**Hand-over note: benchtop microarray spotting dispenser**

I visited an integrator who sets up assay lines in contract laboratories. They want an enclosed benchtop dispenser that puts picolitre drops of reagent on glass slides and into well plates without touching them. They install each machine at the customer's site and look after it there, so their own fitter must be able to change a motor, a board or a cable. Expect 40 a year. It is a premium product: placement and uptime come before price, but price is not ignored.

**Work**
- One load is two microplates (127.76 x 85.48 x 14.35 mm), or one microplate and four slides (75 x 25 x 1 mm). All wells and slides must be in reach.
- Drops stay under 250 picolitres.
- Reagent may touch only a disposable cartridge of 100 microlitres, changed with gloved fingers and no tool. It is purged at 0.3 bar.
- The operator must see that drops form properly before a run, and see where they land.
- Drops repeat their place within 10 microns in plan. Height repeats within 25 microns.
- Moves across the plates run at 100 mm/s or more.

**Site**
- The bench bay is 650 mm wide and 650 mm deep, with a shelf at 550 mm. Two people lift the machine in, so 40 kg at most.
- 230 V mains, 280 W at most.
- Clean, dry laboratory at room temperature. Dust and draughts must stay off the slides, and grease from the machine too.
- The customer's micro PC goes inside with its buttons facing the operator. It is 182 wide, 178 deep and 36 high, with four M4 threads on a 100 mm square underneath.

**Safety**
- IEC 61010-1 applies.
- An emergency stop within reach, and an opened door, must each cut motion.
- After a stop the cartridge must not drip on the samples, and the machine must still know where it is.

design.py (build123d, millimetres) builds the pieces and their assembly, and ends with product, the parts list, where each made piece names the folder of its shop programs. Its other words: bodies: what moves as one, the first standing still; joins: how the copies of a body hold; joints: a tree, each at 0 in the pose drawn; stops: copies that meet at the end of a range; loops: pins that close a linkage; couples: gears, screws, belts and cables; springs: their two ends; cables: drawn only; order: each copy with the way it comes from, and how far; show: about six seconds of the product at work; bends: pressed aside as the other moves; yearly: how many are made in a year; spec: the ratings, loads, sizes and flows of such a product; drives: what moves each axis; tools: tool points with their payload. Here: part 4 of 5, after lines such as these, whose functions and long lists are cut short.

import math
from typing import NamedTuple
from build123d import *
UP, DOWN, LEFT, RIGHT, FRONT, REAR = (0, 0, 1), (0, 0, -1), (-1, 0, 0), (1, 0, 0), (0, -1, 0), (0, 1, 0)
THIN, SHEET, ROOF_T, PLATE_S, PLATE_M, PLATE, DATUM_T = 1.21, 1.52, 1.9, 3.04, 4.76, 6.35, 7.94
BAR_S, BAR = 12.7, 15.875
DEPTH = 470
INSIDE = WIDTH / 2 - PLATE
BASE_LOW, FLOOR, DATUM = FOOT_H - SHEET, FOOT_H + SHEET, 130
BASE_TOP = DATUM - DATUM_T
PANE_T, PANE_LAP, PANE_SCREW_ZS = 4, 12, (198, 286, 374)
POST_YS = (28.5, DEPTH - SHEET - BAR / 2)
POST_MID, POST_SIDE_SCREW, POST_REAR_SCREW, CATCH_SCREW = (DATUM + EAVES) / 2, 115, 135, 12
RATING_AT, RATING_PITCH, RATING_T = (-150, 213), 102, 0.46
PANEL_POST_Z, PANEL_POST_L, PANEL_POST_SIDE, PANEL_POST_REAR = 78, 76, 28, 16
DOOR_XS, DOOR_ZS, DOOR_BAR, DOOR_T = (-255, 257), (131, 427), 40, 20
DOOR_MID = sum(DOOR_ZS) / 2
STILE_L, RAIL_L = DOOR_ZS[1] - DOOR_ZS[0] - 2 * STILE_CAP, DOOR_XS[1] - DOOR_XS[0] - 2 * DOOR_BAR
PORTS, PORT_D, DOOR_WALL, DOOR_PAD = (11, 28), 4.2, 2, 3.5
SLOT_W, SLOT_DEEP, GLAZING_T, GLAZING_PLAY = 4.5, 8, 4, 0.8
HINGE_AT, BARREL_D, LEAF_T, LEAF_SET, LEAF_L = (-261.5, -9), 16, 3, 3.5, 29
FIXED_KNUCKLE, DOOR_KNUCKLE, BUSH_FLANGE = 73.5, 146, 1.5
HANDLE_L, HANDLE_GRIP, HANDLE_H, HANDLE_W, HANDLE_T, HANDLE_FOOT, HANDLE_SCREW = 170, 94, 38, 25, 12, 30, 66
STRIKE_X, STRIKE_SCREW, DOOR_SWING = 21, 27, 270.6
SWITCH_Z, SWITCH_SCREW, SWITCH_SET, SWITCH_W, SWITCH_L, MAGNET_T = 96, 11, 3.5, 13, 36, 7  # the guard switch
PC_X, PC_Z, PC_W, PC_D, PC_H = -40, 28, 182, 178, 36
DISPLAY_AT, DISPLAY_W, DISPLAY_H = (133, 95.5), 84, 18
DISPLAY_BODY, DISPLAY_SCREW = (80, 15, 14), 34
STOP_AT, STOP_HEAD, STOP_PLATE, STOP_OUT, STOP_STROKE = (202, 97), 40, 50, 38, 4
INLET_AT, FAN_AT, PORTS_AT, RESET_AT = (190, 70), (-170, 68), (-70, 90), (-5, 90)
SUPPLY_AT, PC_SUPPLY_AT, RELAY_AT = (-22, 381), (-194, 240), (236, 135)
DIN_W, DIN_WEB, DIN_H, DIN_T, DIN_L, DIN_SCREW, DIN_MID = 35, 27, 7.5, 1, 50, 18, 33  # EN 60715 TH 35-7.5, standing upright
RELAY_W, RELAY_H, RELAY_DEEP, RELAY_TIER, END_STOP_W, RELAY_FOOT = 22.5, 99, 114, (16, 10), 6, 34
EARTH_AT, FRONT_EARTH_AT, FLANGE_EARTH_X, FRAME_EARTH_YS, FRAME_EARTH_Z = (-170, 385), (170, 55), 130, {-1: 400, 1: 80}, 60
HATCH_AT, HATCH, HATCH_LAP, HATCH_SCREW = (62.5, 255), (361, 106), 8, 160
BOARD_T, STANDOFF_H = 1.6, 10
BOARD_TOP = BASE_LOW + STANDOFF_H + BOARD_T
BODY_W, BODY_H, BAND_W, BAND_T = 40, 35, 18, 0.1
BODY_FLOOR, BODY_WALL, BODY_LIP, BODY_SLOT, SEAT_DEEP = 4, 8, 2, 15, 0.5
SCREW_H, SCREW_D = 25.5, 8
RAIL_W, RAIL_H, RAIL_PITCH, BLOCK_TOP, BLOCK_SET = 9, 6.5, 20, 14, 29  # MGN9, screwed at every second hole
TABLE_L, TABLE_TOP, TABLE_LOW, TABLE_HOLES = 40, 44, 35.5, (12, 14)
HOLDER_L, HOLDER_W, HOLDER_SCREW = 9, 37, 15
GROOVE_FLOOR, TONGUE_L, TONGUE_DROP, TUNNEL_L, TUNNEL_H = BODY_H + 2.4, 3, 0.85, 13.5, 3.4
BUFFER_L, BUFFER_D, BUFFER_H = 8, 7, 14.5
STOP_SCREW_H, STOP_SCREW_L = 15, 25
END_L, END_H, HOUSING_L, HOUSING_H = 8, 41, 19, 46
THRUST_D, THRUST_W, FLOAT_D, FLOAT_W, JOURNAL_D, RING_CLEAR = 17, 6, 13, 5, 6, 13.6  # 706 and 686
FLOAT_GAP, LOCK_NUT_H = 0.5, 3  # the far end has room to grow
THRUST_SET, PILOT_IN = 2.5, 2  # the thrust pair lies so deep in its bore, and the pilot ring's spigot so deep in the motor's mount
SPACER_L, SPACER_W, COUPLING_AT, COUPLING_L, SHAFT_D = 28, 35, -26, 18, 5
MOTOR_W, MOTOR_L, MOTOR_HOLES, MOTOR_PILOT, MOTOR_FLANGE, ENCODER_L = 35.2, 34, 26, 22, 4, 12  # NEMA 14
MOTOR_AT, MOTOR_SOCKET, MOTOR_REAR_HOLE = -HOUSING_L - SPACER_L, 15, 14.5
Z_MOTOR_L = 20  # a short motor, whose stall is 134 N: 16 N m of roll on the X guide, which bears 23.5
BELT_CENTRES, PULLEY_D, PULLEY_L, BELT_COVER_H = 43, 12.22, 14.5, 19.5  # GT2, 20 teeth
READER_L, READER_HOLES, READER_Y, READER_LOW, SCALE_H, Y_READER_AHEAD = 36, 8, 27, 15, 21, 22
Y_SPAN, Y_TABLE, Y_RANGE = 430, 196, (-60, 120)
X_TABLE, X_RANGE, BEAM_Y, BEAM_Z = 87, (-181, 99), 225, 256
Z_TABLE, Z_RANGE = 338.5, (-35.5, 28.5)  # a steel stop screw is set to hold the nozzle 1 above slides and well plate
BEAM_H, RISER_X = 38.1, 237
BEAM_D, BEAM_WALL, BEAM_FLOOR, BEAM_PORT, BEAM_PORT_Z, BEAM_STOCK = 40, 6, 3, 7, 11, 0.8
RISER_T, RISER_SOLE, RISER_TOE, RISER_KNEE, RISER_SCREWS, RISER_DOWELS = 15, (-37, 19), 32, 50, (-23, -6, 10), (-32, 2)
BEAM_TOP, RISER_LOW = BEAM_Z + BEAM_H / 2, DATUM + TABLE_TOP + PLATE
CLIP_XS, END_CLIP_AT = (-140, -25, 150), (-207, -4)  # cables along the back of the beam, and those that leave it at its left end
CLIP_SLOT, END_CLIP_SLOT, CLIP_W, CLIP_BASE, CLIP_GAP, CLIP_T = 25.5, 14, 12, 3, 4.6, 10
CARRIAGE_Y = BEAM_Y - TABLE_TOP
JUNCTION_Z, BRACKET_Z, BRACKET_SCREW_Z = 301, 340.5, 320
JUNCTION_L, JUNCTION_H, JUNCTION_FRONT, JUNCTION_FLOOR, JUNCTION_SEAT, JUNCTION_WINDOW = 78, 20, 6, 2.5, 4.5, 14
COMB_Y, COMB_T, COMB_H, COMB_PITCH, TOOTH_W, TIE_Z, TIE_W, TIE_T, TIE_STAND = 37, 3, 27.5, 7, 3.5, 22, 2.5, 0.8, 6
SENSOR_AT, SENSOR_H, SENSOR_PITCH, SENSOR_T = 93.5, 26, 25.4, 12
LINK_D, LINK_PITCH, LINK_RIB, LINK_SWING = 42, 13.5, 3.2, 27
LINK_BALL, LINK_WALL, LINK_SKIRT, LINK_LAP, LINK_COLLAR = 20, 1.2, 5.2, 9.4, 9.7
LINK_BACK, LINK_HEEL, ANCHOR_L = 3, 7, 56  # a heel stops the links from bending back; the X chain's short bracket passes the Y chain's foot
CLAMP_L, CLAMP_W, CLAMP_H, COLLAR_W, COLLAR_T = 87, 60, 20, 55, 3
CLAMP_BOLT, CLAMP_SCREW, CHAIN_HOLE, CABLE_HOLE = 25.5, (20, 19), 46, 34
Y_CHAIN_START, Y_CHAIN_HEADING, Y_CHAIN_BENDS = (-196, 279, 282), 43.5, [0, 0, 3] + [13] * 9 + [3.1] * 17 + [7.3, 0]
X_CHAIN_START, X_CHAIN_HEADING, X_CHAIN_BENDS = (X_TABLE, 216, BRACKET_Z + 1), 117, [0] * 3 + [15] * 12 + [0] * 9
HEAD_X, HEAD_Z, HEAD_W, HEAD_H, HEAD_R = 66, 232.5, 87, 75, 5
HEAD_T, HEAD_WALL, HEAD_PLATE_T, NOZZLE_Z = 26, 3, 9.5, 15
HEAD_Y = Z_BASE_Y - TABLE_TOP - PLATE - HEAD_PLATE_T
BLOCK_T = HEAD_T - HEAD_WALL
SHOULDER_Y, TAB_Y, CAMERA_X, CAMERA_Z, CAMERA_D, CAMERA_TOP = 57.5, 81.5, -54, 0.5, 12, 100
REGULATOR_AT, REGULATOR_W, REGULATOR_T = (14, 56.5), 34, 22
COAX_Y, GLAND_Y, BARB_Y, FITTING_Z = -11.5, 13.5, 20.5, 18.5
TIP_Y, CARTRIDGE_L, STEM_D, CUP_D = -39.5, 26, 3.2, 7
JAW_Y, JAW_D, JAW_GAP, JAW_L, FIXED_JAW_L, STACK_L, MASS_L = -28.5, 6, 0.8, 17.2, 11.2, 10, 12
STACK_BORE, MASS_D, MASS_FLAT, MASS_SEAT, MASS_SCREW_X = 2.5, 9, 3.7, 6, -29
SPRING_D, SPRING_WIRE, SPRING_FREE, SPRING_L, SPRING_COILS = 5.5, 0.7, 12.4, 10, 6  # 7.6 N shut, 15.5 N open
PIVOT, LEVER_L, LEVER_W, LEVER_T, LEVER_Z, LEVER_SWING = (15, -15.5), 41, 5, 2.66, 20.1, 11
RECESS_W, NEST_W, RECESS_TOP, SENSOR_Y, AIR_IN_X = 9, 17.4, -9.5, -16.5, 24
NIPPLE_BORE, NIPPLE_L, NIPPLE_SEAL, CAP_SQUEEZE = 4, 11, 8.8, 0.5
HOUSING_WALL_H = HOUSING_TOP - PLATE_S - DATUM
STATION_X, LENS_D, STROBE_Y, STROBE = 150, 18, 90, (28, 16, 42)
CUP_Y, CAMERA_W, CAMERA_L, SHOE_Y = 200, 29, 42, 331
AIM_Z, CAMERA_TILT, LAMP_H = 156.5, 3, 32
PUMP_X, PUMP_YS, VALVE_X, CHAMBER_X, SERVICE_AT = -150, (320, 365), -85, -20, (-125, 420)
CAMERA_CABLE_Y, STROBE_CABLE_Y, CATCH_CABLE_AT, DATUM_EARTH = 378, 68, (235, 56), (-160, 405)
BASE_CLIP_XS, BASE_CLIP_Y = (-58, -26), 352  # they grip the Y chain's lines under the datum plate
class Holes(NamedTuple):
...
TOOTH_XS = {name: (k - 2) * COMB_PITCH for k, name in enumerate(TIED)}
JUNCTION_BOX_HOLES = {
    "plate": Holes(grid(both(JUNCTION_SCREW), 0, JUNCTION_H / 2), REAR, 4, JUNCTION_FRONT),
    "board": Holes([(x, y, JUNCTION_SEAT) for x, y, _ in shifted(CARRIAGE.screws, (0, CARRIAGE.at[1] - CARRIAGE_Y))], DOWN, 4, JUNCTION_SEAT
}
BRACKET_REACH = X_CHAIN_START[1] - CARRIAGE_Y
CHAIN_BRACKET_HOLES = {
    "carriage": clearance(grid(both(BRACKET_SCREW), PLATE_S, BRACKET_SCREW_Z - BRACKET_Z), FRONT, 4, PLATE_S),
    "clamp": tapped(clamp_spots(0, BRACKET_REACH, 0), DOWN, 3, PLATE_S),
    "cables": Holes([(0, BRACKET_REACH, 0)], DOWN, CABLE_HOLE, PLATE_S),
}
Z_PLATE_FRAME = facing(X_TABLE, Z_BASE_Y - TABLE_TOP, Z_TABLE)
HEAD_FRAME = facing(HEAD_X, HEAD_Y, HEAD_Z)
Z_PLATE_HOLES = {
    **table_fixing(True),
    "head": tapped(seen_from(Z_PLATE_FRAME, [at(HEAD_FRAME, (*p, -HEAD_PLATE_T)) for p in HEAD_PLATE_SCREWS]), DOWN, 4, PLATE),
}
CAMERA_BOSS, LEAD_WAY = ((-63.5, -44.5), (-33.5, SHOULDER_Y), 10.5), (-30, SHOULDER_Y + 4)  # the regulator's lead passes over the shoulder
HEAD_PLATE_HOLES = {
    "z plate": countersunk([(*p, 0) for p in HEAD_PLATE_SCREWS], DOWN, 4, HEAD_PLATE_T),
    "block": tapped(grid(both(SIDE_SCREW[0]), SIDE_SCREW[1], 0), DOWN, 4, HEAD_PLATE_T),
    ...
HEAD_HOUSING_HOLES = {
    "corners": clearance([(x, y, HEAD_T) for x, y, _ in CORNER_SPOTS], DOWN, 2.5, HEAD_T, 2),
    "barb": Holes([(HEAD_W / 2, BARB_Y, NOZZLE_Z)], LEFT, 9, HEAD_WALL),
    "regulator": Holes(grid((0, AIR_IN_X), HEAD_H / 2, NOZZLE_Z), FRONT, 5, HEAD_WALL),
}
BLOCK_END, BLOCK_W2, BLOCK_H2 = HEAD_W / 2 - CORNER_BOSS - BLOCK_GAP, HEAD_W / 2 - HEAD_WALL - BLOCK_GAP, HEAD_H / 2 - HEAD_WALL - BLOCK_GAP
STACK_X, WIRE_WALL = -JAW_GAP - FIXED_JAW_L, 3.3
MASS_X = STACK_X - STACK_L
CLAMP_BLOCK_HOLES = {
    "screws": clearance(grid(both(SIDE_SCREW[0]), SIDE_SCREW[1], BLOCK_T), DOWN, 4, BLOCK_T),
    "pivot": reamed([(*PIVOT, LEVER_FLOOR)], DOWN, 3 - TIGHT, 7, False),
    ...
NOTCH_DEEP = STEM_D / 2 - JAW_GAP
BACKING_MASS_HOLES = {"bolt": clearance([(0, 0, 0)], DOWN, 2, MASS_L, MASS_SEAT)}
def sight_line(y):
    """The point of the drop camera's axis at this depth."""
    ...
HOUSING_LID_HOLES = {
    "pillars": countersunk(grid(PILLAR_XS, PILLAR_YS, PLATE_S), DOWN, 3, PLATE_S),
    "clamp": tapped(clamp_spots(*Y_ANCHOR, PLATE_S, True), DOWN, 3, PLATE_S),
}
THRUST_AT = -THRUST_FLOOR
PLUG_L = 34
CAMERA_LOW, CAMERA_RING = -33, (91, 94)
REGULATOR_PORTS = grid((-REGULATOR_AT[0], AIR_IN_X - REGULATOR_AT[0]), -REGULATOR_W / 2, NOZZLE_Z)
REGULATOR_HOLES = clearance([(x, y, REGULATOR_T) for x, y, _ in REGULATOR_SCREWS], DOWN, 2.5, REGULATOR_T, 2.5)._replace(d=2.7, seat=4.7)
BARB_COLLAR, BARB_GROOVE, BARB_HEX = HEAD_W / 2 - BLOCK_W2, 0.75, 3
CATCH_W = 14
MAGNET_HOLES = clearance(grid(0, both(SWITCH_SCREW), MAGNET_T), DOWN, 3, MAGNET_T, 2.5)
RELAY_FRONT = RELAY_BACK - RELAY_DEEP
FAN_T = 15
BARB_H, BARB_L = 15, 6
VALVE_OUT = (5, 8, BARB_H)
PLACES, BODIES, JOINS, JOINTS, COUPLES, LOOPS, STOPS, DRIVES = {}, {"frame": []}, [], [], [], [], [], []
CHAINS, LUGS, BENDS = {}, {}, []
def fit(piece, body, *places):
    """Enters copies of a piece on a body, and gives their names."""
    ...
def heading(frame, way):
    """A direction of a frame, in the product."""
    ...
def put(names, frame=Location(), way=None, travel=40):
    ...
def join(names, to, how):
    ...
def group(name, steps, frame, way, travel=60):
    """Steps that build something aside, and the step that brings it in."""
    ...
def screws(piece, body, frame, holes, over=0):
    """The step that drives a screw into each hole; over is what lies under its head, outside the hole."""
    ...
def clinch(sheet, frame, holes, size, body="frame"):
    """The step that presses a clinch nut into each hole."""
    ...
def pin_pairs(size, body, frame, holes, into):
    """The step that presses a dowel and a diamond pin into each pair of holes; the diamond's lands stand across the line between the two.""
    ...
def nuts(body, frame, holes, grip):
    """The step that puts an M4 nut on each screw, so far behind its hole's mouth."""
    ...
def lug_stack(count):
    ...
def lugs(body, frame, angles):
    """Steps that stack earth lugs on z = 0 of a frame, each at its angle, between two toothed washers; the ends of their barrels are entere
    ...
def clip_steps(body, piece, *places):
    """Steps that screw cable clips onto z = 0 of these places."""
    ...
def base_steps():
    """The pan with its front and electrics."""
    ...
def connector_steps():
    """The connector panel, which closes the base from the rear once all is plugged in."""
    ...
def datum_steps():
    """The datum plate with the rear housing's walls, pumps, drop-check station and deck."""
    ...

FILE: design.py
def slide_steps(s, axis, size, fixed, carried, lead=0):
    """One slide, built on the bench. size names its long pieces; without a lead it is a bare guide."""
    f, table_at, spindle = s.frame, s.frame * Pos(s.table, 0, 0), f"{axis} screw"
    near = lambda x, y=0, z=0: f * pointing((x, y, z), LEFT, FRONT)
    far = lambda x, y=0, z=0: f * pointing((x, y, z), RIGHT, REAR)
    table, blocks = fit("Slide table", carried, table_at), [table_at * Pos(x, 0, 0) for x in both(BLOCK_SET)]
    inner = [put(table)]
    if lead:
        shaft, nut = fit(f"{size} ball screw", spindle, far(0, 0, SCREW_H)), fit(f"{size} ball nut", carried, far(s.table - TABLE_L / 2, 0, SCREW_H))
        inner.append(put(shaft + nut, f, LEFT, s.length - s.table + 40))
    inner += [put(fit(f"{size} rail", fixed, f) + fit(f"{size} guide block", carried, *blocks), f, DOWN), screws("Cap screw M3x6", carried, table_at, SLIDE_TABLE_HOLES["blocks"]),
              pin_pairs("3x10", carried, table_at, SLIDE_TABLE_HOLES["dowels"], table)]
    touched = [*table]
    for place in (table_at * Rot(0, 0, angle) * Pos(TABLE_L / 2, 0, 0) for angle in (0, 180)):
        cap, nose, tongue = (fit(piece, carried, place) for piece in ("Table cap", "Nose pad", "Tongue pad"))
        aside = [put(cap), put(join(nose, cap, "glue"), place, DOWN, 5), put(join(tongue, cap, "glue"), place, tuple(Vector(-TONGUE_L, 0, TONGUE_DROP).normalized()), 6)]
        inner += [*group(cap[0].lower(), aside, place, RIGHT, 20), screws("Cap screw M2.5x16", carried, place, TABLE_CAP_HOLES["screws"])]
        touched += cap + nose + tongue
    band, holders = fit(f"{size} band", fixed, f * Pos(0, 0, BODY_H)), [f * Pos(x, 0, BODY_H + BAND_T) for x in (HOLDER_L / 2, s.length - HOLDER_L / 2)]
    BENDS.extend(band + [piece] for piece in touched)
    steps = [put(fit(f"{size} body", fixed, f)), *group(f"{axis} table", inner, f, RIGHT, s.length + 50), screws("Sunk screw M3x8", fixed, f, slide_body_holes(s)["rail"]),
             {"put": band, "in_place": "threaded"},
             put(fit("Band holder", fixed, *holders), f, UP, 10), *[screws("Button screw M3x8", fixed, p, BAND_HOLDER_HOLES["screws"]) for p in holders]]

    buffers = []
    for end, place, piece, holes, bolt in (("near", near(0), "Bearing block" if lead else "End block", BEARING_BLOCK_HOLES if lead else END_BLOCK_HOLES, 20 if lead else 10),
                                           ("far", far(s.length), "Stop block" if s is Z_SLIDE else "End block", END_BLOCK_HOLES, 10)):
        block = fit(piece, fixed, place)
        if piece == "Stop block":
            buffers += fit(f"Set screw M4x{STOP_SCREW_L}", fixed, place * Pos(0, STOP_SCREW_H, STOP_SCREW_L - BUFFER_L))
            aside = [put(block), put(buffers[-1:], place, UP, 20), nuts(fixed, place, Holes([(0, STOP_SCREW_H, 0)], UP, 4, END_L), END_L) | {"travel": 12}]
        else:
            buffers += join(fit("Buffer", fixed, place * pointing((0, BUFFER_H, 0), DOWN)), block, "glue")
            aside = [put(block), put(buffers[-1:], place, DOWN, 10)]
        if lead:
            aside.append(pin_pairs("3x8", fixed, place, END_DOWELS, block))
        if lead and end == "far":
            seat = place * Pos(0, SCREW_H, 0.3)
            aside.append(put(join(fit("Floating outer ring", fixed, seat), block, "press") + join(fit("Floating inner ring", spindle, seat), shaft, "press"), place, DOWN, 10))
        steps += [*group(f"{axis} {end} end", aside, place, UP), screws(f"Cap screw M3x{bolt}", fixed, place, holes["screws"])]
    if not lead:
        return steps

    for k in range(2):
        seat = near(THRUST_AT - k * THRUST_W, 0, SCREW_H)
        steps.append(put(fit("Thrust outer ring", fixed, seat) + fit("Thrust inner ring", spindle, seat), f, LEFT))
    seat = near(THRUST_SET - HOUSING_L, 0, SCREW_H)
    steps += [put(fit("Bearing collar", spindle, seat), f, LEFT, 30)]
    steps += [put(fit("Lock nut", spindle, near(-HOUSING_L - k * LOCK_NUT_H, 0, SCREW_H)), f, LEFT, 25) for k in range(2)]  # jammed against each other
    steps.append(put(fit("Pilot ring", fixed, seat), f, LEFT, 30))
    if s is Z_SLIDE:
        plate, face = near(-HOUSING_L), near(-HOUSING_L, BELT_CENTRES, SCREW_H)
        motor = fit("Z motor", fixed, face) + fit("Z rotor", "z rotor", face)
        wheels = [near(COUPLING_AT, y, SCREW_H) for y in (0, BELT_CENTRES)]
        pulleys, cover = fit("Pulley", spindle, wheels[0]) + fit("Pulley", "z rotor", wheels[1]), far(-HOUSING_L, BELT_CENTRES)
        belt = fit("Belt", fixed, near(COUPLING_AT - 7, BELT_CENTRES / 2, SCREW_H))
        steps += [*group("z motor", [put(fit("Motor plate", fixed, plate)), put(motor, f, RIGHT), screws("Cap screw M3x8", fixed, plate, Z_MOTOR_SCREWS)], f, LEFT),
                  screws("Button screw M3x12", fixed, plate, MOTOR_PLATE_HOLES["block"]),
                  *group("belt drive", [put(pulleys), {"put": belt, "in_place": "wound"}], f, LEFT, 20),  # the belt is laid round both pulleys first
                  *[screws("Set screw M3x5", body, p, Holes([(0, 7, 3.25)], FRONT, 3, 0)) for body, p in zip((spindle, "z rotor"), wheels)],
                  put(fit("Belt cover", fixed, plate * Pos(0, 0, PLATE_M)), f, LEFT),
                  screws("Cap screw M3x20", fixed, plate * Pos(0, 0, PLATE_M), BELT_COVER_HOLES["screws"]),
                  put(fit("Z motor cover", fixed, cover), f, RIGHT, Z_COVER_L + 5), screws("Cap screw M3x50", fixed, cover, Z_MOTOR_COVER_HOLES["screws"])]
        JOINTS.append({"name": "z rotor", "type": "hinge", "on": fixed, "moves": "z rotor", "at": face.position, "axis": heading(f, RIGHT)})
        COUPLES.append({"follows": "z rotor", "drive": spindle, "between": pulleys[::-1], "belt": belt[0]})
    else:
        hub, cover = near(COUPLING_AT, 0, SCREW_H), near(-HOUSING_L)
        face = far(MOTOR_AT, 0, SCREW_H) * Rot(0, 0, -90 if s is X_SLIDE else 0)
        case, rotor = ("Motor", "Rotor") if s is X_SLIDE else ("Y motor", "Y rotor")  # the Y motor lies too low for a plug, so it has a lead
        motor = fit(case, fixed, face) + fit(rotor, spindle, far(MOTOR_AT, 0, SCREW_H))
        steps += [put(fit("Motor spacer", fixed, near(-HOUSING_L, 0, SCREW_H)), f, LEFT), put(fit("Coupling", spindle, hub), f, LEFT, 25), put(motor, f, LEFT),
                  screws("Cap screw M3x40", fixed, face, Holes(MOTOR_SQUARE, UP, 3, 0), MOTOR_FLANGE),
                  screws("Set screw M3x5", spindle, hub, Holes(grid(0, 7, COUPLING_SCREWS), FRONT, 3, 0)) | {"travel": 20},
                  put(fit("Motor cover", fixed, cover), f, LEFT, COVER_L + 5), screws("Button screw M3x20", fixed, cover, MOTOR_COVER_HOLES["screws"])]
        if s is X_SLIDE:
            steps.append(put(fit("Motor plug", fixed, face * pointing((0, -MOTOR_W / 2, -MOTOR_SOCKET), FRONT)), face, FRONT, 15))

    way, travel = {"y": (REAR, Y_RANGE), "x": (RIGHT, X_RANGE), "z": (UP, Z_RANGE)}[axis]
    JOINTS.extend([{"name": axis, "type": "slide", "on": fixed, "moves": carried, "at": at(table_at, (0, 0, BODY_FLOOR + RAIL_H)), "axis": way, "range": travel},
                   {"name": spindle, "type": "hinge", "on": fixed, "moves": spindle, "at": at(f, (THRUST_AT - THRUST_W, 0, SCREW_H)), "axis": way}])
    COUPLES.append({"follows": spindle, "drive": axis, "ratio": -360 / lead, "between": shaft + nut, "unit": True})
    STOPS.extend({"joint": axis, "at": end, "between": table + [buffer]} for end, buffer in zip(travel, buffers if s is X_SLIDE else buffers[::-1]))
    # Without power the motor's detent and the nut's preload hold the head: 12 N mm against the 3.4 that its weight gives at a lead of 2
    DRIVES.append({"joint": axis, "by": motor, "rated": 60 if s is Z_SLIDE else 90, "peak": 134 if s is Z_SLIDE else 190, "speed": 40 if s is Z_SLIDE else 120, "brake": False})
    return steps


def scale_step(s, size, body, side):
    """The step that bonds a scale to the side of the slide that was entered last."""
    name = f"{size} body"
    return put(join(fit(f"{size} scale", body, s.frame * Pos(0, side * (BODY_W / 2 + 0.15), 0)), [f"{name}-{len(PLACES[name])}"], "glue"), s.frame, (0, side, 0), 10)


def clamp_steps(body, place, bolt, end, piece="Chain clamp"):
    """The steps that shut a bracket round a chain's end, and screw it onto z = 0 of a place."""
    places, (length, through) = [place, place * Rot(0, 0, 180)], {"Chain clamp": (CLAMP_L, 95), "Anchor clamp": (ANCHOR_L, 60)}[piece]
    halves, holes = fit(piece, body, *places), clamp_holes(length)
    bolts = holes["bolts"]._replace(spots=grid(-length / 2, both(CLAMP_BOLT), CLAMP_H / 2), along=RIGHT)
    aside = [put(halves[:1]), put(end, place, LEFT), put(halves[1:], place, LEFT),
             screws(f"Cap screw M4x{through}", body, place, bolts), nuts(body, place, bolts, length)]
    return [*group(halves[0].lower(), aside, place, UP, 25), *[screws(f"Cap screw M3x{bolt}", body, p, holes["screw"]) for p in places]]


def chain_links(name, links, bends, first, last):
    """Enters a chain of hinged links, whose ends swivel on the first and the last body."""
    bodies = [f"{name} start"] * 2 + [f"{name} link {k}" for k in range(3, len(links) - 1)] + [f"{name} end"] * 2
    names = [fit("Chain link" if 0 < k < len(links) - 2 else "Chain end", bodies[k], links[k].location)[0] for k in (0, *range(2, len(links) - 1))]
    swivel = lambda link: {"at": link.from_local_coords((0, 0, (LINK_SKIRT + LINK_COLLAR) / 2)), "axis": link.z_dir}
    JOINTS.append({"name": bodies[0], "type": "hinge", "on": first, "moves": bodies[0], **swivel(links[0]), "range": both(180), "limp": True})
    JOINTS.extend({"name": bodies[k], "type": "hinge", "on": bodies[k - 1], "moves": bodies[k], "at": links[k].origin, "axis": links[k].x_dir,
                   "range": (bends[k] - LINK_SWING, bends[k] + LINK_BACK), "limp": True} for k in range(2, len(links) - 1))
    LOOPS.extend({"between": [bodies[-1], last], **swivel(link)} for link in links[-2:])
    CHAINS[name] = first, last, list(zip(bodies, links))
    return names


def gantry_steps():
    """Y slides, bridge, X slide, carriage, Z slide and the two chains."""
    steps, after, bar = [], [], Pos(0, BEAM_Y, BEAM_Z)
    beam = fit("Beam bar", "beam", bar)
    bridge = [put(beam), pin_pairs("4x8", "beam", bar, BEAM_BAR_HOLES["dowels"], beam)]
    for s, hand, side, foot_holes, riser_holes in ((Y_DRIVE, -1, "Left", LEFT_FOOT_HOLES, LEFT_RISER_HOLES), (Y_GUIDE, 1, "Right", RIGHT_FOOT_HOLES, RIGHT_RISER_HOLES)):
        unit = slide_steps(s, "y" if hand < 0 else "guide", "Y", "frame", "beam", 5 if hand < 0 else 0)
        steps += [*group(f"{side.lower()} slide", [*unit, scale_step(s, "Y", "frame", hand)], s.frame, UP), screws("Cap screw M3x35", "frame", s.frame, Y_BODY_HOLES["mounts"])]
        foot, riser = Pos(hand * Y_SPAN / 2, Y_TABLE, DATUM + TABLE_TOP), pointing((hand * (RISER_X + RISER_T / 2) - RISER_T / 2, BEAM_Y, RISER_LOW), RIGHT, REAR)
        upright = fit(f"{side} riser", "beam", riser)
        bridge += [put(upright, way=(hand, 0, 0)), screws("Sunk screw M5x25", "beam", riser, riser_holes["beam"]), pin_pairs("3x8", "beam", riser, riser_holes["dowels"], upright),
                   put(fit(f"{side} foot", "beam", foot), way=DOWN), screws("Cap screw M4x16", "beam", foot, foot_holes["riser"]),
                   put(fit("Scale reader", "beam", s.frame * Pos(s.table + Y_READER_AHEAD, hand * READER_Y, 0)), way=DOWN), screws("Cap screw M3x12", "beam", foot, foot_holes["reader"])]
        after.append(screws("Sunk screw M4x12" if hand < 0 else "Button screw M4x12", "beam", foot, foot_holes["table"]))
    y_plate, x_plate = Pos(*Y_CHAIN_START[:2], BEAM_TOP), Pos(*X_ANCHOR, BEAM_TOP)
    y_links, x_links = chain_links("y chain", Y_CHAIN, Y_CHAIN_BENDS, "beam", "frame"), chain_links("x chain", X_CHAIN, X_CHAIN_BENDS, "carriage", "beam")
    y_steps = clamp_steps("beam", y_plate * Pos(0, 0, PLATE_S + COLLAR_T), 25, y_links[:1])
    x_steps = clamp_steps("beam", x_plate * Rot(180, 0, 0), 20, x_links[-1:], "Anchor clamp")
    bridge += [put(fit("Y chain plate", "beam", y_plate) + fit("X chain plate", "beam", x_plate), way=UP),
               screws("Button screw M4x10", "beam", y_plate, Y_CHAIN_PLATE_HOLES["beam"]), screws("Button screw M4x10", "beam", x_plate, X_CHAIN_PLATE_HOLES["beam"]),
               put(fit("Chain collar", "beam", y_plate * Pos(0, 0, PLATE_S)), way=UP), *y_steps, *x_steps,
               *lugs("beam", bar * pointing(BEAM_BAR_HOLES["earth"].spots[0], REAR, DOWN), {"beam": 0}),
               screws("Button screw M4x8", "beam", bar, BEAM_BAR_HOLES["earth"], lug_stack(1)),
               *clip_steps("beam", "Cable clip", *[bar * pointing(p, REAR, LEFT) for p in BEAM_BAR_HOLES["clips"].spots[:-1]]),
               *clip_steps("beam", "End clip", bar * pointing(BEAM_BAR_HOLES["clips"].spots[-1], REAR, DOWN))]

    lid = Pos(0, 0, DATUM + HOUSING_WALL_H)
    lid_steps = clamp_steps("frame", lid * Pos(*Y_ANCHOR, 0) * Rot(180, 0, 0), 20, y_links[-1:])
    steps += [*group("lid", [put(fit("Housing lid", "frame", lid)), *lid_steps], lid, UP), screws("Sunk screw M3x10", "frame", lid, HOUSING_LID_HOLES["pillars"]),
              *group("bridge", bridge, bar, UP), *after,
              *group("x slide", [*slide_steps(X_SLIDE, "x", "X", "beam", "carriage", 5), scale_step(X_SLIDE, "X", "beam", 1)], bar, FRONT),
              screws("Cap screw M3x35", "beam", X_SLIDE.frame, X_BODY_HOLES["mounts"])]

    bracket, seat = Pos(X_TABLE, CARRIAGE_Y, BRACKET_Z), Pos(*CARRIAGE.at, JUNCTION_FRAME.position.Z + JUNCTION_SEAT)
    box, ties = fit("Junction box", "carriage", JUNCTION_FRAME), []
    junction = [put(box), *[put(join(fit("Insert M3", "carriage", *[JUNCTION_FRAME * pointing(p, -Vector(h.along)) for p in h.spots]), box, "press"), way=tuple(-Vector(h.along)), travel=6)
                            for h in JUNCTION_BOX_HOLES.values()],
                put(fit("Carriage board", "carriage", seat), way=REAR, travel=JUNCTION_L), screws("Button screw M3x5", "carriage", seat, Holes(CARRIAGE.screws, DOWN, 3, 0), BOARD_T)]
    for name, d in TIED.items():
        ties += join(fit(f"Cable tie {d:g}", "carriage", JUNCTION_FRAME * Pos(TOOTH_XS[name], COMB_Y + d / 2, TIE_Z)), box, "tie")
    clamp = clamp_steps("carriage", bracket * Pos(0, BRACKET_REACH, 0), 20, x_links[:1])
    back = fit("Carriage plate", "carriage", CARRIAGE_FRAME)
    carriage = [put(back), pin_pairs("4x8", "carriage", CARRIAGE_FRAME, CARRIAGE_PLATE_HOLES["slide dowels"], back),
                put(fit("Scale reader", "carriage", X_SLIDE.frame * Pos(X_SLIDE.table, READER_Y, 0)) + fit("Chain bracket", "carriage", bracket), way=REAR),
                screws("Sunk screw M3x12", "carriage", CARRIAGE_FRAME, CARRIAGE_PLATE_HOLES["reader"]),
                screws("Button screw M4x8", "carriage", bracket, CHAIN_BRACKET_HOLES["carriage"]), *clamp,
                *group("junction", junction, bar, REAR, 80), screws("Sunk screw M3x10", "carriage", CARRIAGE_FRAME, CARRIAGE_PLATE_HOLES["junction"])]
    plate = Z_SLIDE.frame * facing(0, -BODY_W / 2, 0)
    eye = facing(*at(plate, (SENSOR_AT, SENSOR_H, PLATE_S + SENSOR_T / 2)))  # the Z plate's slanted edge passes the middle of its lens 5 before the upper buffer
    sensor = [put(fit("Sensor plate", "carriage", plate), way=LEFT), screws("Button screw M3x8", "carriage", plate, Holes([(SENSOR_PLATE_SCREW, SENSOR_H, PLATE_S)], DOWN, 3, 0)),
              put(fit("Home sensor", "carriage", eye) + fit("Sensor lens", "carriage", eye) + fit("Sensor plug", "carriage", eye * pointing((0, -16, 4), FRONT)), way=LEFT),
              screws("Cap screw M3x20", "carriage", plate, Holes(grid(SENSOR_SCREWS, SENSOR_H, PLATE_S), DOWN, 3, 0), SENSOR_T)]
    return [*steps, *group("carriage", carriage, bar, FRONT, 70), screws("Sunk screw M4x12", "carriage", CARRIAGE_FRAME, CARRIAGE_PLATE_HOLES["table"]),
            *group("z slide", [*slide_steps(Z_SLIDE, "z", "Z", "carriage", "head", 2), *sensor], bar, FRONT), screws("Cap screw M3x35", "carriage", Z_SLIDE.frame, Z_BODY_HOLES["mounts"]),
            {"put": ties, "in_place": "tied"},
            *[{"put": [link], "in_place": "opened"} for link in y_links[1:-1] + x_links[1:-1]]]  # the links' forks spring open and snap on their pins

def head_steps():
    """The cartridge clamp, built on the bench, and the head on the Z table."""
    f = HEAD_FRAME
    bore = lambda x, way: f * pointing((x, JAW_Y, NOZZLE_Z), way, (0, -way[0], 0))
    upright = lambda x, y, z: f * pointing((x, y, z), REAR)
    block, plate, housing = fit("Clamp block", "head", f), fit("Head plate", "head", f), fit("Head housing", "head", f)
    jaw, lever = fit("Sliding jaw", "jaw", bore(JAW_GAP, LEFT) * Rot(0, 0, 180)), fit("Clamp lever", "lever", f * Pos(*PIVOT, LEVER_Z))
    mass, tip = bore(MASS_X - MASS_L, LEFT), f * pointing((0, TIP_Y, NOZZLE_Z), REAR, RIGHT)
    # A jig holds the notch square to the mass's flat while the bolt puts 350 N (15 MPa) on the ring stack; a pulse rings at 60 N
    piezo = [put(fit("Backing mass", "head", mass)), put(fit("Piezo stack", "head", bore(STACK_X, LEFT)), f, RIGHT), put(fit("Fixed jaw", "head", bore(-JAW_GAP, RIGHT)), f, RIGHT),
             screws("Cap screw M2x20", "head", mass, BACKING_MASS_HOLES["bolt"])]
    cartridge, fittings = fit("Cartridge", "head", tip), [f * pointing(p, LEFT) for p in CLAMP_BLOCK_HOLES["fittings"].spots]
    clamp = [put(block), *group("piezo", piezo, f, LEFT, 42),  # its leads go ahead of it, into the open wire way
             screws("Set screw M4x4", "head", f, CLAMP_BLOCK_HOLES["mass screw"], NOZZLE_Z + MASS_FLAT + 4 - BLOCK_T),
             put(join(fit("Cartridge sensor", "head", f * pointing((-NEST_W / 2 - 0.1, SENSOR_Y, NOZZLE_Z), LEFT)), block, "glue"), f, LEFT, 35),
             put(fit("Coax jack", "head", fittings[0]) + fit("Cable gland", "head", fittings[1]), f, LEFT, 10),  # all is wired here, before the housing goes on
             {"put": join(fit("Pressure cap", "head", upright(0, RECESS_TOP, NOZZLE_Z)), block, "press"), "path": [[0, 0, -5], [0, -20, 0]]},
             {"group": "cartridge", "steps": [put(cartridge), put(join(fit("Orifice foil", "head", tip), cartridge, "weld"), way=DOWN, travel=5)]},
             {"put": ["@cartridge"], "path": [[NOTCH_DEEP + 0.05, 0, 0], [0, -20, 0]]}, put(jaw, f, RIGHT),
             put(fit("Jaw spring", "head", bore(JAW_GAP + JAW_L, RIGHT)), f, RIGHT, 20),
             screws("Set screw M8x6", "head", f, Holes([(JAW_GAP + JAW_L + SPRING_L + 6, JAW_Y, NOZZLE_Z)], LEFT, 8, 0)),
             put(join(fit("Dowel 2x10", "jaw", f * Pos(PIVOT[0], JAW_Y, BLOCK_T - 10.4)), jaw, "press") + join(fit("Dowel 3x8", "head", f * Pos(*PIVOT, BLOCK_T - 8.2)), block, "press"), f, UP, 12),
             put(lever, f, UP, 8)]
    JOINTS.extend([{"name": "clamp lever", "type": "hinge", "on": "head", "moves": "lever", "at": at(f, (*PIVOT, LEVER_Z + LEVER_T / 2)), "axis": FRONT, "range": [0, LEVER_SWING], "holds_by": "hand"},
                   {"name": "jaw", "type": "slide", "on": "head", "moves": "jaw", "at": at(f, (9, JAW_Y, NOZZLE_Z)), "axis": RIGHT}])
    LOOPS.append({"between": ["lever", "jaw"], "type": "slot", "along": UP, "at": at(f, (PIVOT[0], JAW_Y, LEVER_Z + LEVER_T / 2)), "axis": FRONT})
    STOPS.append({"joint": "clamp lever", "at": LEVER_SWING, "between": lever + housing})
    regulator, camera = f * Pos(*REGULATOR_AT, 0), upright(CAMERA_X, 0, CAMERA_Z)
    barb, seals = f * pointing((BLOCK_W2, BARB_Y, NOZZLE_Z), RIGHT), [regulator * pointing(p, FRONT) for p in shifted(REGULATOR_PORTS, (0, -NIPPLE_SEAL))]
    return [put(fit("Z plate", "head", Z_PLATE_FRAME), f, UP), screws("Sunk screw M4x12", "head", Z_PLATE_FRAME, Z_PLATE_HOLES["table"]),
            *group("head plate", [put(plate), pin_pairs("3x8", "head", f, HEAD_PLATE_HOLES["dowels"], plate)], f, UP),
            screws("Sunk screw M4x16", "head", f, HEAD_PLATE_HOLES["z plate"]),
            *group("clamp", clamp, f, UP), screws("Cap screw M4x30", "head", f, CLAMP_BLOCK_HOLES["screws"]),
            put(housing, f, UP), screws("Cap screw M2.5x30", "head", f, HEAD_HOUSING_HOLES["corners"]),
            put(fit("Barb seal", "head", barb * Pos(0, 0, BARB_GROOVE / 2)), f, RIGHT, 8), put(fit("Air barb", "head", barb), f, RIGHT, 12),
            *group("regulator", [put(fit("Regulator", "head", regulator)), put(fit("Nipple seal", "head", *seals), f, FRONT, 5)], f, REAR, 14),
            screws("Cap screw M2.5x25", "head", regulator, REGULATOR_HOLES),
            put(fit("Pencil camera", "head", camera) + fit("Focus ring", "head", camera * Pos(0, 0, CAMERA_RING[0])), f, REAR, 95),
            screws("Set screw M3x4", "head", f, HEAD_PLATE_HOLES["camera screws"], 4 - (CAMERA_X - CAMERA_D / 2 + 0.02 - CAMERA_BOSS[0][0]))]


def cabinet_steps():
    """Side frames with their posts and panes, rear panel, roof and door."""
    steps, roof = [], fit("Roof", "frame", Location())
    frames = {hand: pointing((hand * (INSIDE + PLATE / 2) - PLATE / 2, 0, 0), RIGHT, REAR) for hand in (-1, 1)}
    post = Pos(POST_X - BAR / 2, POST_YS[0], POST_MID)
    catch, switch = fit("Door catch", "frame", post), fit("Door switch", "frame", post * Pos(0, 0, SWITCH_Z))
    on_post = [put(catch + switch, way=LEFT), screws("Button screw M4x20", "frame", post, Holes(grid(-CATCH_W, 0, both(CATCH_SCREW)), RIGHT, 4, 0)),
               screws("Button screw M3x20", "frame", post, Holes(grid(-SWITCH_W, SWITCH_SET, about(SWITCH_Z, SWITCH_SCREW)), RIGHT, 3, 0))]
    for hand, name, holes in ((-1, "Left frame", LEFT_FRAME_HOLES), (1, "Right frame", RIGHT_FRAME_HOLES)):
        f, pane = frames[hand], frames[hand] * Pos(0, 0, -PANE_T if hand > 0 else PLATE)
        inward = SIDE_PANE_HOLES["screws"] if hand > 0 else SIDE_PANE_HOLES["screws"]._replace(spots=pane_spots(PANE_T), along=DOWN)
        posts = fit("Corner post", "frame", *[Pos(hand * POST_X, y, POST_MID) for y in POST_YS]) + fit("Panel post", "frame", Pos(hand * PANEL_POST_AT[0], PANEL_POST_AT[1], PANEL_POST_Z))
        earth = pointing((hand * INSIDE, FRAME_EARTH_YS[hand], FRAME_EARTH_Z), (-hand, 0, 0), FRONT)
        steps += group(name.lower(), [put(fit(name, "frame", f)), *lugs("frame", earth, {name: 0}), screws("Button screw M4x8", "frame", earth, Holes([(0, 0, 0)], DOWN, 4, 0), lug_stack(1)),
                                      put(fit("Side pane", "frame", pane), way=(-hand, 0, 0)), screws("Button screw M3x10", "frame", pane, inward),
                                      put(posts, way=(-hand, 0, 0)), screws("Sunk screw M4x12", "frame", f, holes["posts"]),
                                      *(on_post if hand > 0 else [])],
                       Location(), (hand, 0, 0))
        steps.append(screws("Sunk screw M4x12", "frame", f, holes["base"]))
    back = facing(0, DEPTH, 0)
    rating = back * Pos(*RATING_AT, -RATING_T)
    steps += [*group("rear panel", [put(fit("Rear panel", "frame", back)), put(fit("Rating plate", "frame", rating), way=REAR),
                                    screws("Button screw M4x6", "frame", rating, RATING_PLATE_HOLES["screws"]), nuts("frame", back, REAR_PANEL_HOLES["rating"], SHEET)], back, DOWN),
              screws("Button screw M4x8", "frame", back, REAR_PANEL_HOLES["posts"]),
              *group("roof", [put(roof), *[clinch(roof, Location(), h, 4) for h in ROOF_HOLES.values()]], Location(), UP),
              screws("Sunk screw M4x12", "frame", frames[-1], LEFT_FRAME_HOLES["roof"]), screws("Sunk screw M4x12", "frame", frames[1], RIGHT_FRAME_HOLES["roof"])]

    middle, (left, right) = sum(DOOR_XS) / 2, (Pos(x, DOOR_T / 2, DOOR_MID) * Rot(0, 0, a) for x, a in zip(DOOR_XS, (0, 180)))
    rails = fit("Door rail", "door", *[pointing((middle, DOOR_T / 2, z), RIGHT, way) for z, way in zip(DOOR_ZS, (UP, DOWN))])
    stiles = fit("Hinge stile", "door", left), fit("Handle stile", "door", right)
    door = [put(rails[:1]), put(fit("Door pane", "door", facing(middle, (DOOR_T + GLAZING_T) / 2, DOOR_MID - GLAZING_PLAY / 2)), way=UP), put(rails[1:], way=UP)]
    for stile, f in zip(stiles, (left, right)):
        door += [put(stile, f, LEFT), screws("Sunk screw M5x55", "door", f, CORNER_HOLES)]
        door += [put(join(fit("Stile cap", "door", p), stile, "glue"), p, UP, 8) for p in (f * Rot(a, 0, 0) * Pos(0, 0, STILE_L / 2) for a in (0, 180))]
    strike_at, hinge = right * facing(STRIKE_X, -DOOR_T / 2, 0), Pos(*HINGE_AT, DOOR_MID - DOOR_KNUCKLE / 2)
    strike, middle_knuckle = fit("Strike plate", "door", strike_at), fit("Door knuckle", "door", hinge)
    door += [put(fit("Handle", "door", pointing((DOOR_XS[1] - (DOOR_BAR + HANDLE_W) / 2, 0, DOOR_MID), RIGHT, UP)), way=FRONT),
             screws("Cap screw M5x12", "door", right, HANDLE_STILE_HOLES["handle"], DOOR_WALL - DOOR_T) | {"travel": 35},
             put(strike, way=REAR), screws("Button screw M3x6", "door", right, HANDLE_STILE_HOLES["strike"], THIN),
             put(fit("Door magnet", "door", strike_at * Pos(0, SWITCH_Z, 0)), way=REAR), screws("Button screw M3x8", "door", strike_at * Pos(0, SWITCH_Z, 0), MAGNET_HOLES),
             put(middle_knuckle, way=LEFT), screws("Sunk screw M3x8", "door", hinge, DOOR_KNUCKLE_HOLES["leaf"])]
    after = []
    for z, bush, pin, way in ((KNUCKLE_ZS[0], hinge, KNUCKLE_ZS[0] + FIXED_KNUCKLE - 17, DOWN), (KNUCKLE_ZS[1], hinge * Pos(0, 0, DOOR_KNUCKLE) * Rot(180, 0, 0), KNUCKLE_ZS[1] - 13, UP)):
        f = Pos(*HINGE_AT, z + FIXED_KNUCKLE) * Rot(0, 180, 0)
        fixed = fit("Fixed knuckle", "frame", f)
        door += [put(join(fit("Hinge bush", "door", bush), middle_knuckle, "press"), way=way, travel=15),
                 *group(fixed[0].lower(), [put(fixed), put(join(fit("Dowel 6x30", "frame", Pos(*HINGE_AT, pin)), fixed, "press"), way=(0, 0, -way[2]), travel=20)], Location(), way, 20)]
        after.append(screws("Sunk screw M3x8", "frame", f, FIXED_KNUCKLE_HOLES["leaf"]))
    JOINTS.append({"name": "door", "type": "hinge", "on": "frame", "moves": "door", "at": (*HINGE_AT, DOOR_MID), "axis": DOWN, "range": [0, DOOR_SWING], "holds_by": catch + strike})
    STOPS.append({"joint": "door", "at": 0, "between": strike + catch})
    return [*steps, *group("door", door, Location(), FRONT), *after]


def control_steps():
    """The boards on their tray from below and the PC from the front, while the base is light and open at the top."""
    place = Pos(*HATCH_AT, BASE_LOW)
    tray = fit("Board tray", "frame", place)
    steps = [put(tray), put(join(fit("Standoff", "frame", *[place * Pos(p) for p in BOARD_TRAY_HOLES["standoffs"].spots]), tray, "press"), way=DOWN, travel=12)]
    for name, b in BOARDS.items():
        seat = Pos(*b.at, BOARD_TOP - BOARD_T)
        steps += [put(fit(name, "frame", seat), way=UP), screws("Button screw M3x6", "frame", seat, Holes(b.screws, DOWN, 3, 0), BOARD_T)]
    return [*group("boards", steps, place, DOWN), screws("Button screw M4x6", "frame", place, BOARD_TRAY_HOLES["screws"]),
            put(fit("PC", "frame", Pos(PC_X, 0, PC_Z)), way=FRONT, travel=PC_D + 5),
            screws("Button screw M4x8", "frame", Pos(*CRADLE_AT, FLOOR), PC_CRADLE_HOLES["pc"]) | {"travel": 25}]


# One tie holds the Z motor's lead on the Z slide's side, and one gathers the head's leads
Z_LEAD_TIE, HEAD_LEAD_TIE = ("carriage", (X_TABLE + BODY_W / 2 + TIE_STAND, 166, 325), (0, 1, -1)), ("head", (-9, 127.5, 274), (-1, -0.7, -0.5))


def lead_steps():
    """A clip round each end of the head's air tube, behind its barb's ridge, and the ties on the leads."""
    ends = (("frame", Pos(*VALVE_AT, DATUM) * pointing(VALVE_OUT, REAR)), ("head", HEAD_FRAME * pointing((HEAD_W / 2 + BARB_HEX, BARB_Y, NOZZLE_Z), RIGHT)))
    ties = [fit(piece, body, pointing(p, way, across) * Pos(0, 0, -TIE_W / 2))[0]
            for piece, (body, p, way), across in (("Motor lead tie", Z_LEAD_TIE, (0, -1, -1)), ("Head lead tie", HEAD_LEAD_TIE, (0, 0.5, -0.7)))]
    return [*[put(fit("Tube clip", body, end * Pos(0, 0, 1)), end, UP, 12) for body, end in ends], put(join(ties[:1], ["Z body-1"], "glue"), way=RIGHT, travel=8), {"put": ties[1:], "in_place": "tied"}]


# Ball nuts, set screws, the piezo's bolt, and the screws of the gantry, head, pumps and fan take medium threadlocker; it isn't drawn
ORDER = base_steps() + control_steps() + datum_steps() + gantry_steps() + head_steps() + lead_steps() + cabinet_steps() + connector_steps()


# ---------------------------------------------------------------- Cables

BLACK, RED, GREY, EARTH_WIRE, AIR = "black rubber", "#c0281e plastic", "#deded8 plastic", "#b9b41e plastic", "clear"


def cable(d, finish, *marks):
    """Marks are (body, point, direction), or (body, point) for an end or a corner that is rounded at 3.4 diameters."""
    points, through = [Vector(m[1]) for m in marks], []
    for k, (body, _, *way) in enumerate(marks):
        before, after = (points[k] - points[k - 1]).normalized() if k else None, (points[k + 1] - points[k]).normalized() if k + 1 < len(marks) else None
        if way or before is None or after is None:
            through.append((body, points[k], Vector(way[0]).normalized() if way else after if before is None else before))
        else:
            reach = 3.4 * d * math.tan(math.radians(before.get_angle(after)) / 2)
            through += [(body, points[k] - before * reach, before), (body, points[k] + after * reach, after)]
    return {"d": d, "finish": finish, "through": [[body, [round(v, 2) for v in p], [round(v, 4) for v in way]] for body, p, way in through]}


def twin(d, aside, *marks):
    """A red and a black lead, one on each side of the marks."""
    return [cable(d, finish, *[(body, Vector(p) + Vector(aside) * k) for body, p in marks]) for k, finish in ((1, RED), (-1, BLACK))]


def on(body, *points):
    return [(body, tuple(p)) for p in points]


def socket(b, name, height):
    """Marks from a board's socket up to a height."""
    x, y = b.at[0] + b.sockets[name][0], b.at[1] + b.sockets[name][1]
    return on("frame", (x, y, BOARD_TOP), (x, y, height))


def terminal(unit, x, y, height):
    """Marks from a terminal on a supply's step up to a height."""
    return on("frame", (unit[0] + x, unit[1] + y, FLOOR + 18), (unit[0] + x, unit[1] + y, height))


def relay_terminal(side, tier, row):
    """Marks from one of the four terminals of a tier, out of the relay's front or rear shoulder."""
    x, z = RELAY_AT[0] + RELAY_FRONT + (1.5 - tier) * RELAY_TIER[0], FLOOR + DIN_MID + 5 * (row - 1.5)
    return on("frame", (x, RELAY_AT[1] + side * (RELAY_H / 2 - (tier + 1) * RELAY_TIER[1]), z), (x, RELAY_AT[1] + side * (RELAY_H / 2 + 12), z))


def carriage_socket(name):
    """The mark at the mouth of a socket on the carriage board, with the way out of it."""
    x, y = CARRIAGE.sockets[name]
    way = Vector(FRONT if "trunk" in name else (math.copysign(1, x), 0, 0))
    return "carriage", Vector(CARRIAGE.at[0] + x, CARRIAGE.at[1] + y, JUNCTION_FRAME.position.Z + JUNCTION_SEAT + BOARD_T + 2.3) + way * 3, way


def into_socket(name):
    body, mouth, way = carriage_socket(name)
    return body, mouth, -way


def pc_port(x, height):
    return on("frame", (PC_X + x, PC_D, PC_Z + 18), (PC_X + x, PC_D + 22, PC_Z + 18), (PC_X + x, PC_D + 22, height))


def threaded(name, angle):
    """Marks through a chain from its anchor to its start, at this angle round its spine."""
    offset = (10.3 * math.cos(math.radians(angle)), 10.3 * math.sin(math.radians(angle)), 7.8)
    return [(body, link.from_local_coords(offset), -link.z_dir) for body, link in CHAINS[name][2][::-1]]


def under(body, mark, z, *way):
    return body, (mark[1].X, mark[1].Y, z), *way


def gripped(body, middle, way):
    """Marks through a cable clip."""
    return [(body, Vector(middle) + Vector(way) * k * CLIP_W / 2, way) for k in (-1, 1)]


def to_beam(angle, lane):
    """Marks through a clip under the datum plate, a loop that takes up the chain's swivel, and the Y chain."""
    links, clip = threaded("y chain", angle), Vector(sum(BASE_CLIP_XS) / 2 + lane, BASE_CLIP_Y, BASE_TOP - CLIP_AXIS)
    rise = links[0][1]
    return [("frame", clip - Vector(0, 22, 0)), *gripped("frame", clip, REAR), ("frame", ((clip.X + 3 * rise.X) / 4, rise.Y - 19, BASE_TOP - 19), (rise.X - clip.X, 45, 0)),
            under("frame", links[0], BASE_TOP, UP), *links]


def along_beam(angle, lane, rise, last):
    """Marks on to the beam's back, and through so many of its clips."""
    marks = to_beam(angle, lane)
    return [*marks, under("beam", marks[-1], BEAM_Z + rise), *[m for x in CLIP_XS[:last] for m in gripped("beam", (x, RUN_Y, BEAM_Z + rise), RIGHT)]]


def off_beam_end(angle, lane, aside):
    """Marks on through the clip at the beam's left end, downward."""
    return [*to_beam(angle, lane), *gripped("beam", (END_CLIP_AT[0] + aside, RUN_Y, BEAM_Z + END_CLIP_AT[1]), DOWN)]


def to_carriage(name, y_angle, lane, rise, x_angle):
    """Marks on through the X chain, down to the line's tie on the junction box."""
    links, tie = threaded("x chain", x_angle), at(JUNCTION_FRAME, (TOOTH_XS[name], COMB_Y + TIED[name] / 2, TIE_Z))
    return [*along_beam(y_angle, lane, rise, 2), ("beam", (CLIP_XS[1] + 15, RUN_Y, BEAM_Z + rise)), under("beam", links[0], X_LOOP_Z), *links,
            ("carriage", tie + Vector(0, 0, COMB_H - TIE_Z), DOWN), ("carriage", tie, DOWN)]


def head_point(x, y, z):
    return at(HEAD_FRAME, (x, y, z))


def from_lug(name, reach=14):
    body, end, way = LUGS[name]
    return on(body, end, end + way * reach)


INLET_X, INLET_Y = -INLET_AT[0], DEPTH - 30
CLIP_AXIS = CLIP_BASE + CLIP_GAP / 2
RUN_Y = BEAM_Y + BEAM_D + CLIP_AXIS
X_LOOP_Z = 218  # the lines dip to this corner and turn up into the X chain's mouth, clear of its rim
READER_END = (Y_SPAN / 2 + READER_Y, Y_TABLE - Y_READER_AHEAD + READER_L / 2, DATUM + 28)
X_PLUG = at(X_SLIDE.frame, (MOTOR_AT - MOTOR_SOCKET, -MOTOR_W / 2 - PLUG_L + 5, SCREW_H - 6.5))
Z_MOTOR_LEAD = at(Z_SLIDE.frame, (Z_MOTOR_L - HOUSING_L, BELT_CENTRES - Z_LEAD[0], Z_LEAD[1]))
SENSOR_PLUG = at(PLACES["Sensor plug"][0], (0, 0, 10))
SWITCH_LEAD, FITTING_Y = (CATCH_CABLE_AT[0], POST_YS[0] + SWITCH_W - 2), HEAD_Y - FITTING_Z
PUMP_BARB, VALVE_BARBS, CHAMBER_BARB = PUMP_X + 20 + BARB_L, about(VALVE_X, 15 + BARB_L), CHAMBER_X - 15 - BARB_L
VALVE_TO_HEAD = Vector(*VALVE_AT, DATUM) + Vector(VALVE_OUT)

# Rails
#   100-240 V, 4 A: switched and fused inlet -> power supply and PC supply
#   Earth: inlet -> its own stud in the pan -> both supplies, connector panel, base front, both side frames, datum plate and beam; the coat is masked under each lug,
#     and every stack of lugs lies between two toothed washers
#   24 V, 8.8 A: power supply -> safety relay, pressure board (0.6 A) and the motion board's logic input (0.3 A); these stay on through a stop
#   24 V to the carriage, 0.1 A: logic input -> its own 0.25 A fuse -> carriage board -> regulator and sensors, so the suction keeps going through a stop
#   24 V switched, 3 A: safety relay -> the motion board's drivers (2.5 A) and the pulse board (0.3 A)
#     the stop button's two contacts drop it until the reset button is pressed; the door switch's two contacts drop it while the door is open
#   19 V, 3.4 A: PC supply -> PC, whose USB feeds both cameras
#   5 V, 1 A: logic input -> controller, counters, encoders, scale readers and display, which keep their counts through a stop
# Loads and inputs
#   Y and X motor (1 A a phase) and Z motor (0.4 A): drivers A2, A3, A4 of the motion board, one 8-core cable each, with the encoder's cores screened apart
#   Each motor encoder and scale: 1k pull-ups, filters, Schmitt triggers and a counter of its own on the motion board
#   Y scale readers with their limit switches: a cable each; X reader, home sensor, cartridge sensor, regulator and Z motor: locking plugs on the carriage board,
#     from which one trunk runs to the motion board's carriage socket and one to its Z motor socket
#   Piezo (coax, pulses of 26 to 59 V as the controller sets them, 0.9 W at 10 kHz) and strobe lamp: pulse board,
#     whose I2C buffer lets go of the bus when the switched rail drops, so regulator and display stay in reach
#   Vacuum pump, purge pump with the purge valve on the same plug, and fan: pressure board; the safety relay's signal contact: the motion board's door input
# Air
#   Vacuum pump -> air chamber -> purge valve at rest -> head; with the valve powered, purge pump -> head, and the chamber keeps its vacuum
#   In the head: barb -> clamp block -> regulator -> clamp block -> pressure cap -> cartridge
# The leads to the head hang in loops behind it, for the Z stroke.
# The chains' cables are rated for 360 degrees of twist a metre. They lie loose in the links and are gripped at both ends of each chain: by the clips under the
#   datum plate and on the beam, and by the ties on the junction box, 480 from the beam's clip, so the X chain's two swivels twist them by 240 degrees a metre each way.
# The 300 of spare length at the board tray, the PC and the connector panel isn't drawn
CABLES = [
    cable(6, BLACK, *on("frame", (INLET_X + 6, INLET_Y, 86), (INLET_X + 6, 410, 86)), *terminal(SUPPLY_AT, -100, 30, 86)[::-1]),
    cable(6, BLACK, *on("frame", (INLET_X - 6, INLET_Y, 74), (INLET_X - 6, 380, 74)), *terminal(PC_SUPPLY_AT, -34, 30, 74)[::-1]),
    cable(2.5, EARTH_WIRE, *on("frame", (INLET_X, INLET_Y, 54), (INLET_X, 425, 54)), *from_lug("inlet")[::-1]),
    *[cable(2.5, EARTH_WIRE, *from_lug(a), *from_lug(b)[::-1]) for a, b in (
        ("pan to datum", "datum"), ("pan to rear", "rear"), ("pan to front", "front"), ("pan to left", "Left frame"), ("pan to right", "Right frame"))],
    cable(2.5, EARTH_WIRE, *from_lug("pan to supply"), *terminal(SUPPLY_AT, -100, 12, 52)[::-1]),
    cable(2.5, EARTH_WIRE, *from_lug("pan to pc supply"), *terminal(PC_SUPPLY_AT, -34, 43, 56)[::-1]),
    cable(3, BLACK, *terminal(SUPPLY_AT, -100, -5, 54), *socket(MOTION, "logic", 54)[::-1]),
    cable(2.5, EARTH_WIRE, *from_lug("datum to beam", 8), *on("frame", (-125, 385, 108), (-100, 312, 108), (-68, 312, 112)), *off_beam_end(270, -26, 4.5),
          ("beam", (-192, 256, 232), (0.5, -1, 0)), ("beam", (-180, 215, 233), FRONT), ("beam", (-201, 186, 221), LEFT), ("beam", (-222, 215, 233), REAR),
          ("beam", (-226, 257, 229), REAR), ("beam", LUGS["beam"][1], UP)),
    cable(5, BLACK, *terminal(SUPPLY_AT, -100, -20, 70), *relay_terminal(1, 1, 3)[::-1]),
    cable(4, BLACK, *terminal(SUPPLY_AT, -100, -40, 62), *socket(PRESSURE, "power", 62)[::-1]),
    cable(5, BLACK, *relay_terminal(1, 0, 3), *socket(MOTION, "power", 64)[::-1]),
    cable(4, BLACK, *relay_terminal(1, 1, 2), *socket(PULSE, "power", 76)[::-1]),
    cable(4, BLACK, *on("frame", (STOP_AT[0], 45, STOP_AT[1]), (STOP_AT[0], 62, STOP_AT[1])), *relay_terminal(-1, 0, 3)[::-1]),
    cable(3, BLACK, *on("frame", (-RESET_AT[0], DEPTH - 22, RESET_AT[1]), (-RESET_AT[0], 400, RESET_AT[1])), *relay_terminal(1, 0, 2)[::-1]),
    cable(4, BLACK, *terminal(PC_SUPPLY_AT, -34, -25, 80), *pc_port(-80, 80)[::-1]),
    cable(4, BLACK, *pc_port(70, 82), *socket(MOTION, "usb", 82)[::-1]),
    cable(5, BLACK, *pc_port(45, 96), *on("frame", (-PORTS_AT[0], 410, PORTS_AT[1]), (-PORTS_AT[0], DEPTH - SHEET - 22, PORTS_AT[1]))),
    cable(3, BLACK, *on("frame", (DISPLAY_AT[0], DISPLAY_BODY[2], DISPLAY_AT[1]), (DISPLAY_AT[0], 50, DISPLAY_AT[1])), *socket(MOTION, "display", 88)[::-1]),
    cable(3, BLACK, *socket(MOTION, "pulse", 56), *socket(PULSE, "control", 56)[::-1]),
    cable(3, BLACK, *socket(MOTION, "pressure", 50), *socket(PRESSURE, "control", 50)[::-1]),
    cable(3.5, BLACK, *on("frame", (*SWITCH_LEAD, POST_MID + SWITCH_Z - SWITCH_L / 2), (*SWITCH_LEAD, 168), (*CATCH_CABLE_AT, 145), (*CATCH_CABLE_AT, 70)), *relay_terminal(-1, 0, 1)[::-1]),
    cable(2.5, BLACK, *relay_terminal(1, 0, 1), *socket(MOTION, "door", 52)[::-1]),
    cable(2.5, BLACK, *on("frame", (-FAN_AT[0] - 29, DEPTH - SHEET - FAN_T, 55), (-FAN_AT[0] - 29, 430, 55)), *socket(PRESSURE, "fan", 58)[::-1]),
    *[lead for y, x, z, name in zip(PUMP_YS, (-128, -124), (84, 78), ("vacuum", "purge"))
      for lead in twin(1.2, (0.9, -0.9, 0), *on("frame", (PUMP_X + 10, y, DATUM + 27), (PUMP_X + 10, y, 168), (x, 420, 168), (x, 420, z)), *socket(PRESSURE, name, z)[::-1])],
    *twin(1.2, (0.9, -0.9, 0), *on("frame", (VALVE_X - 8, VALVE_AT[1], DATUM + 27), (VALVE_X - 8, VALVE_AT[1], 168), (-126, 425, 168), (-126, 425, 72)), *socket(PRESSURE, "purge", 72)[::-1]),
    *[cable(5, AIR, *on("frame", (a, y, DATUM + BARB_H), (b, y, DATUM + BARB_H)))
      for a, b, y in ((PUMP_BARB, CHAMBER_BARB, PUMP_YS[0]), (PUMP_BARB, VALVE_BARBS[0], PUMP_YS[1]), (VALVE_BARBS[1], CHAMBER_BARB, PUMP_YS[1]))],

    cable(2.5, BLACK, *on("frame", (STATION_X, STROBE_Y - 5, DATUM + LAMP_H), (STATION_X, STROBE_CABLE_Y, DATUM + LAMP_H), (STATION_X, STROBE_CABLE_Y, 110)), *socket(PULSE, "strobe", 110)[::-1]),
    cable(4, BLACK, *on("frame", sight_line(SHOE_Y + CAMERA_L / 2), sight_line(CAMERA_CABLE_Y), (STATION_X, CAMERA_CABLE_Y, 104)), *pc_port(20, 104)[::-1]),
    cable(4.5, BLACK, *socket(MOTION, "y motor", 100), *on("frame", (Y_LEAD_AT[0], 385, 100), (*Y_LEAD_AT, 100), (*Y_LEAD_AT, DATUM + SCREW_H - MOTOR_W / 2))),
    cable(4.5, BLACK, *socket(MOTION, "x motor", 72), *off_beam_end(240, -21.5, 0), ("beam", (X_PLUG.X, RUN_Y, X_PLUG.Z)), ("beam", X_PLUG)),
    cable(3, BLACK, *socket(MOTION, "left scale", 66), *off_beam_end(210, -16.5, -4.5),
          *on("beam", (-214, RUN_Y + 4, 234), (-READER_END[0], 278, 205), (-READER_END[0], 278, READER_END[2]), (-READER_END[0], *READER_END[1:]))),
    cable(3, BLACK, *socket(MOTION, "right scale", 60), *along_beam(330, 25, -10.5, 3),
          *on("beam", (205, RUN_Y, BEAM_Z - 10.5), (226, 274, 225), (READER_END[0], 278, 190), (READER_END[0], 278, READER_END[2]), READER_END)),
    cable(4.5, BLACK, *socket(MOTION, "z motor", 78), *to_carriage("z trunk", 30, 19.5, -6.3, 300), into_socket("z trunk")),
    cable(4, GREY, ("carriage", Z_MOTOR_LEAD, DOWN), ("carriage", (Z_MOTOR_LEAD.X, Z_MOTOR_LEAD.Y, 356), DOWN), Z_LEAD_TIE,
          ("carriage", (119, 184, 306), (0, 1, -0.6)), into_socket("z motor")),
    cable(4.5, BLACK, *socket(MOTION, "carriage", 84), *to_carriage("trunk", 60, 13.5, -1.5, 60), into_socket("trunk")),
    cable(2.5, BLACK, *pc_port(-5, 90), *to_carriage("camera", 90, 8, 10, 150), ("carriage", (62, 220, 304), LEFT), ("carriage", (42, 190, 307), (-0.25, -1, 0)),
          ("head", (6, 134, 281), (-1, -0.6, 0.3)), ("head", (-8, 117, 320), UP), ("head", (2, 114.3, 342), RIGHT), ("head", head_point(CAMERA_X, CAMERA_TOP, CAMERA_Z), DOWN)),
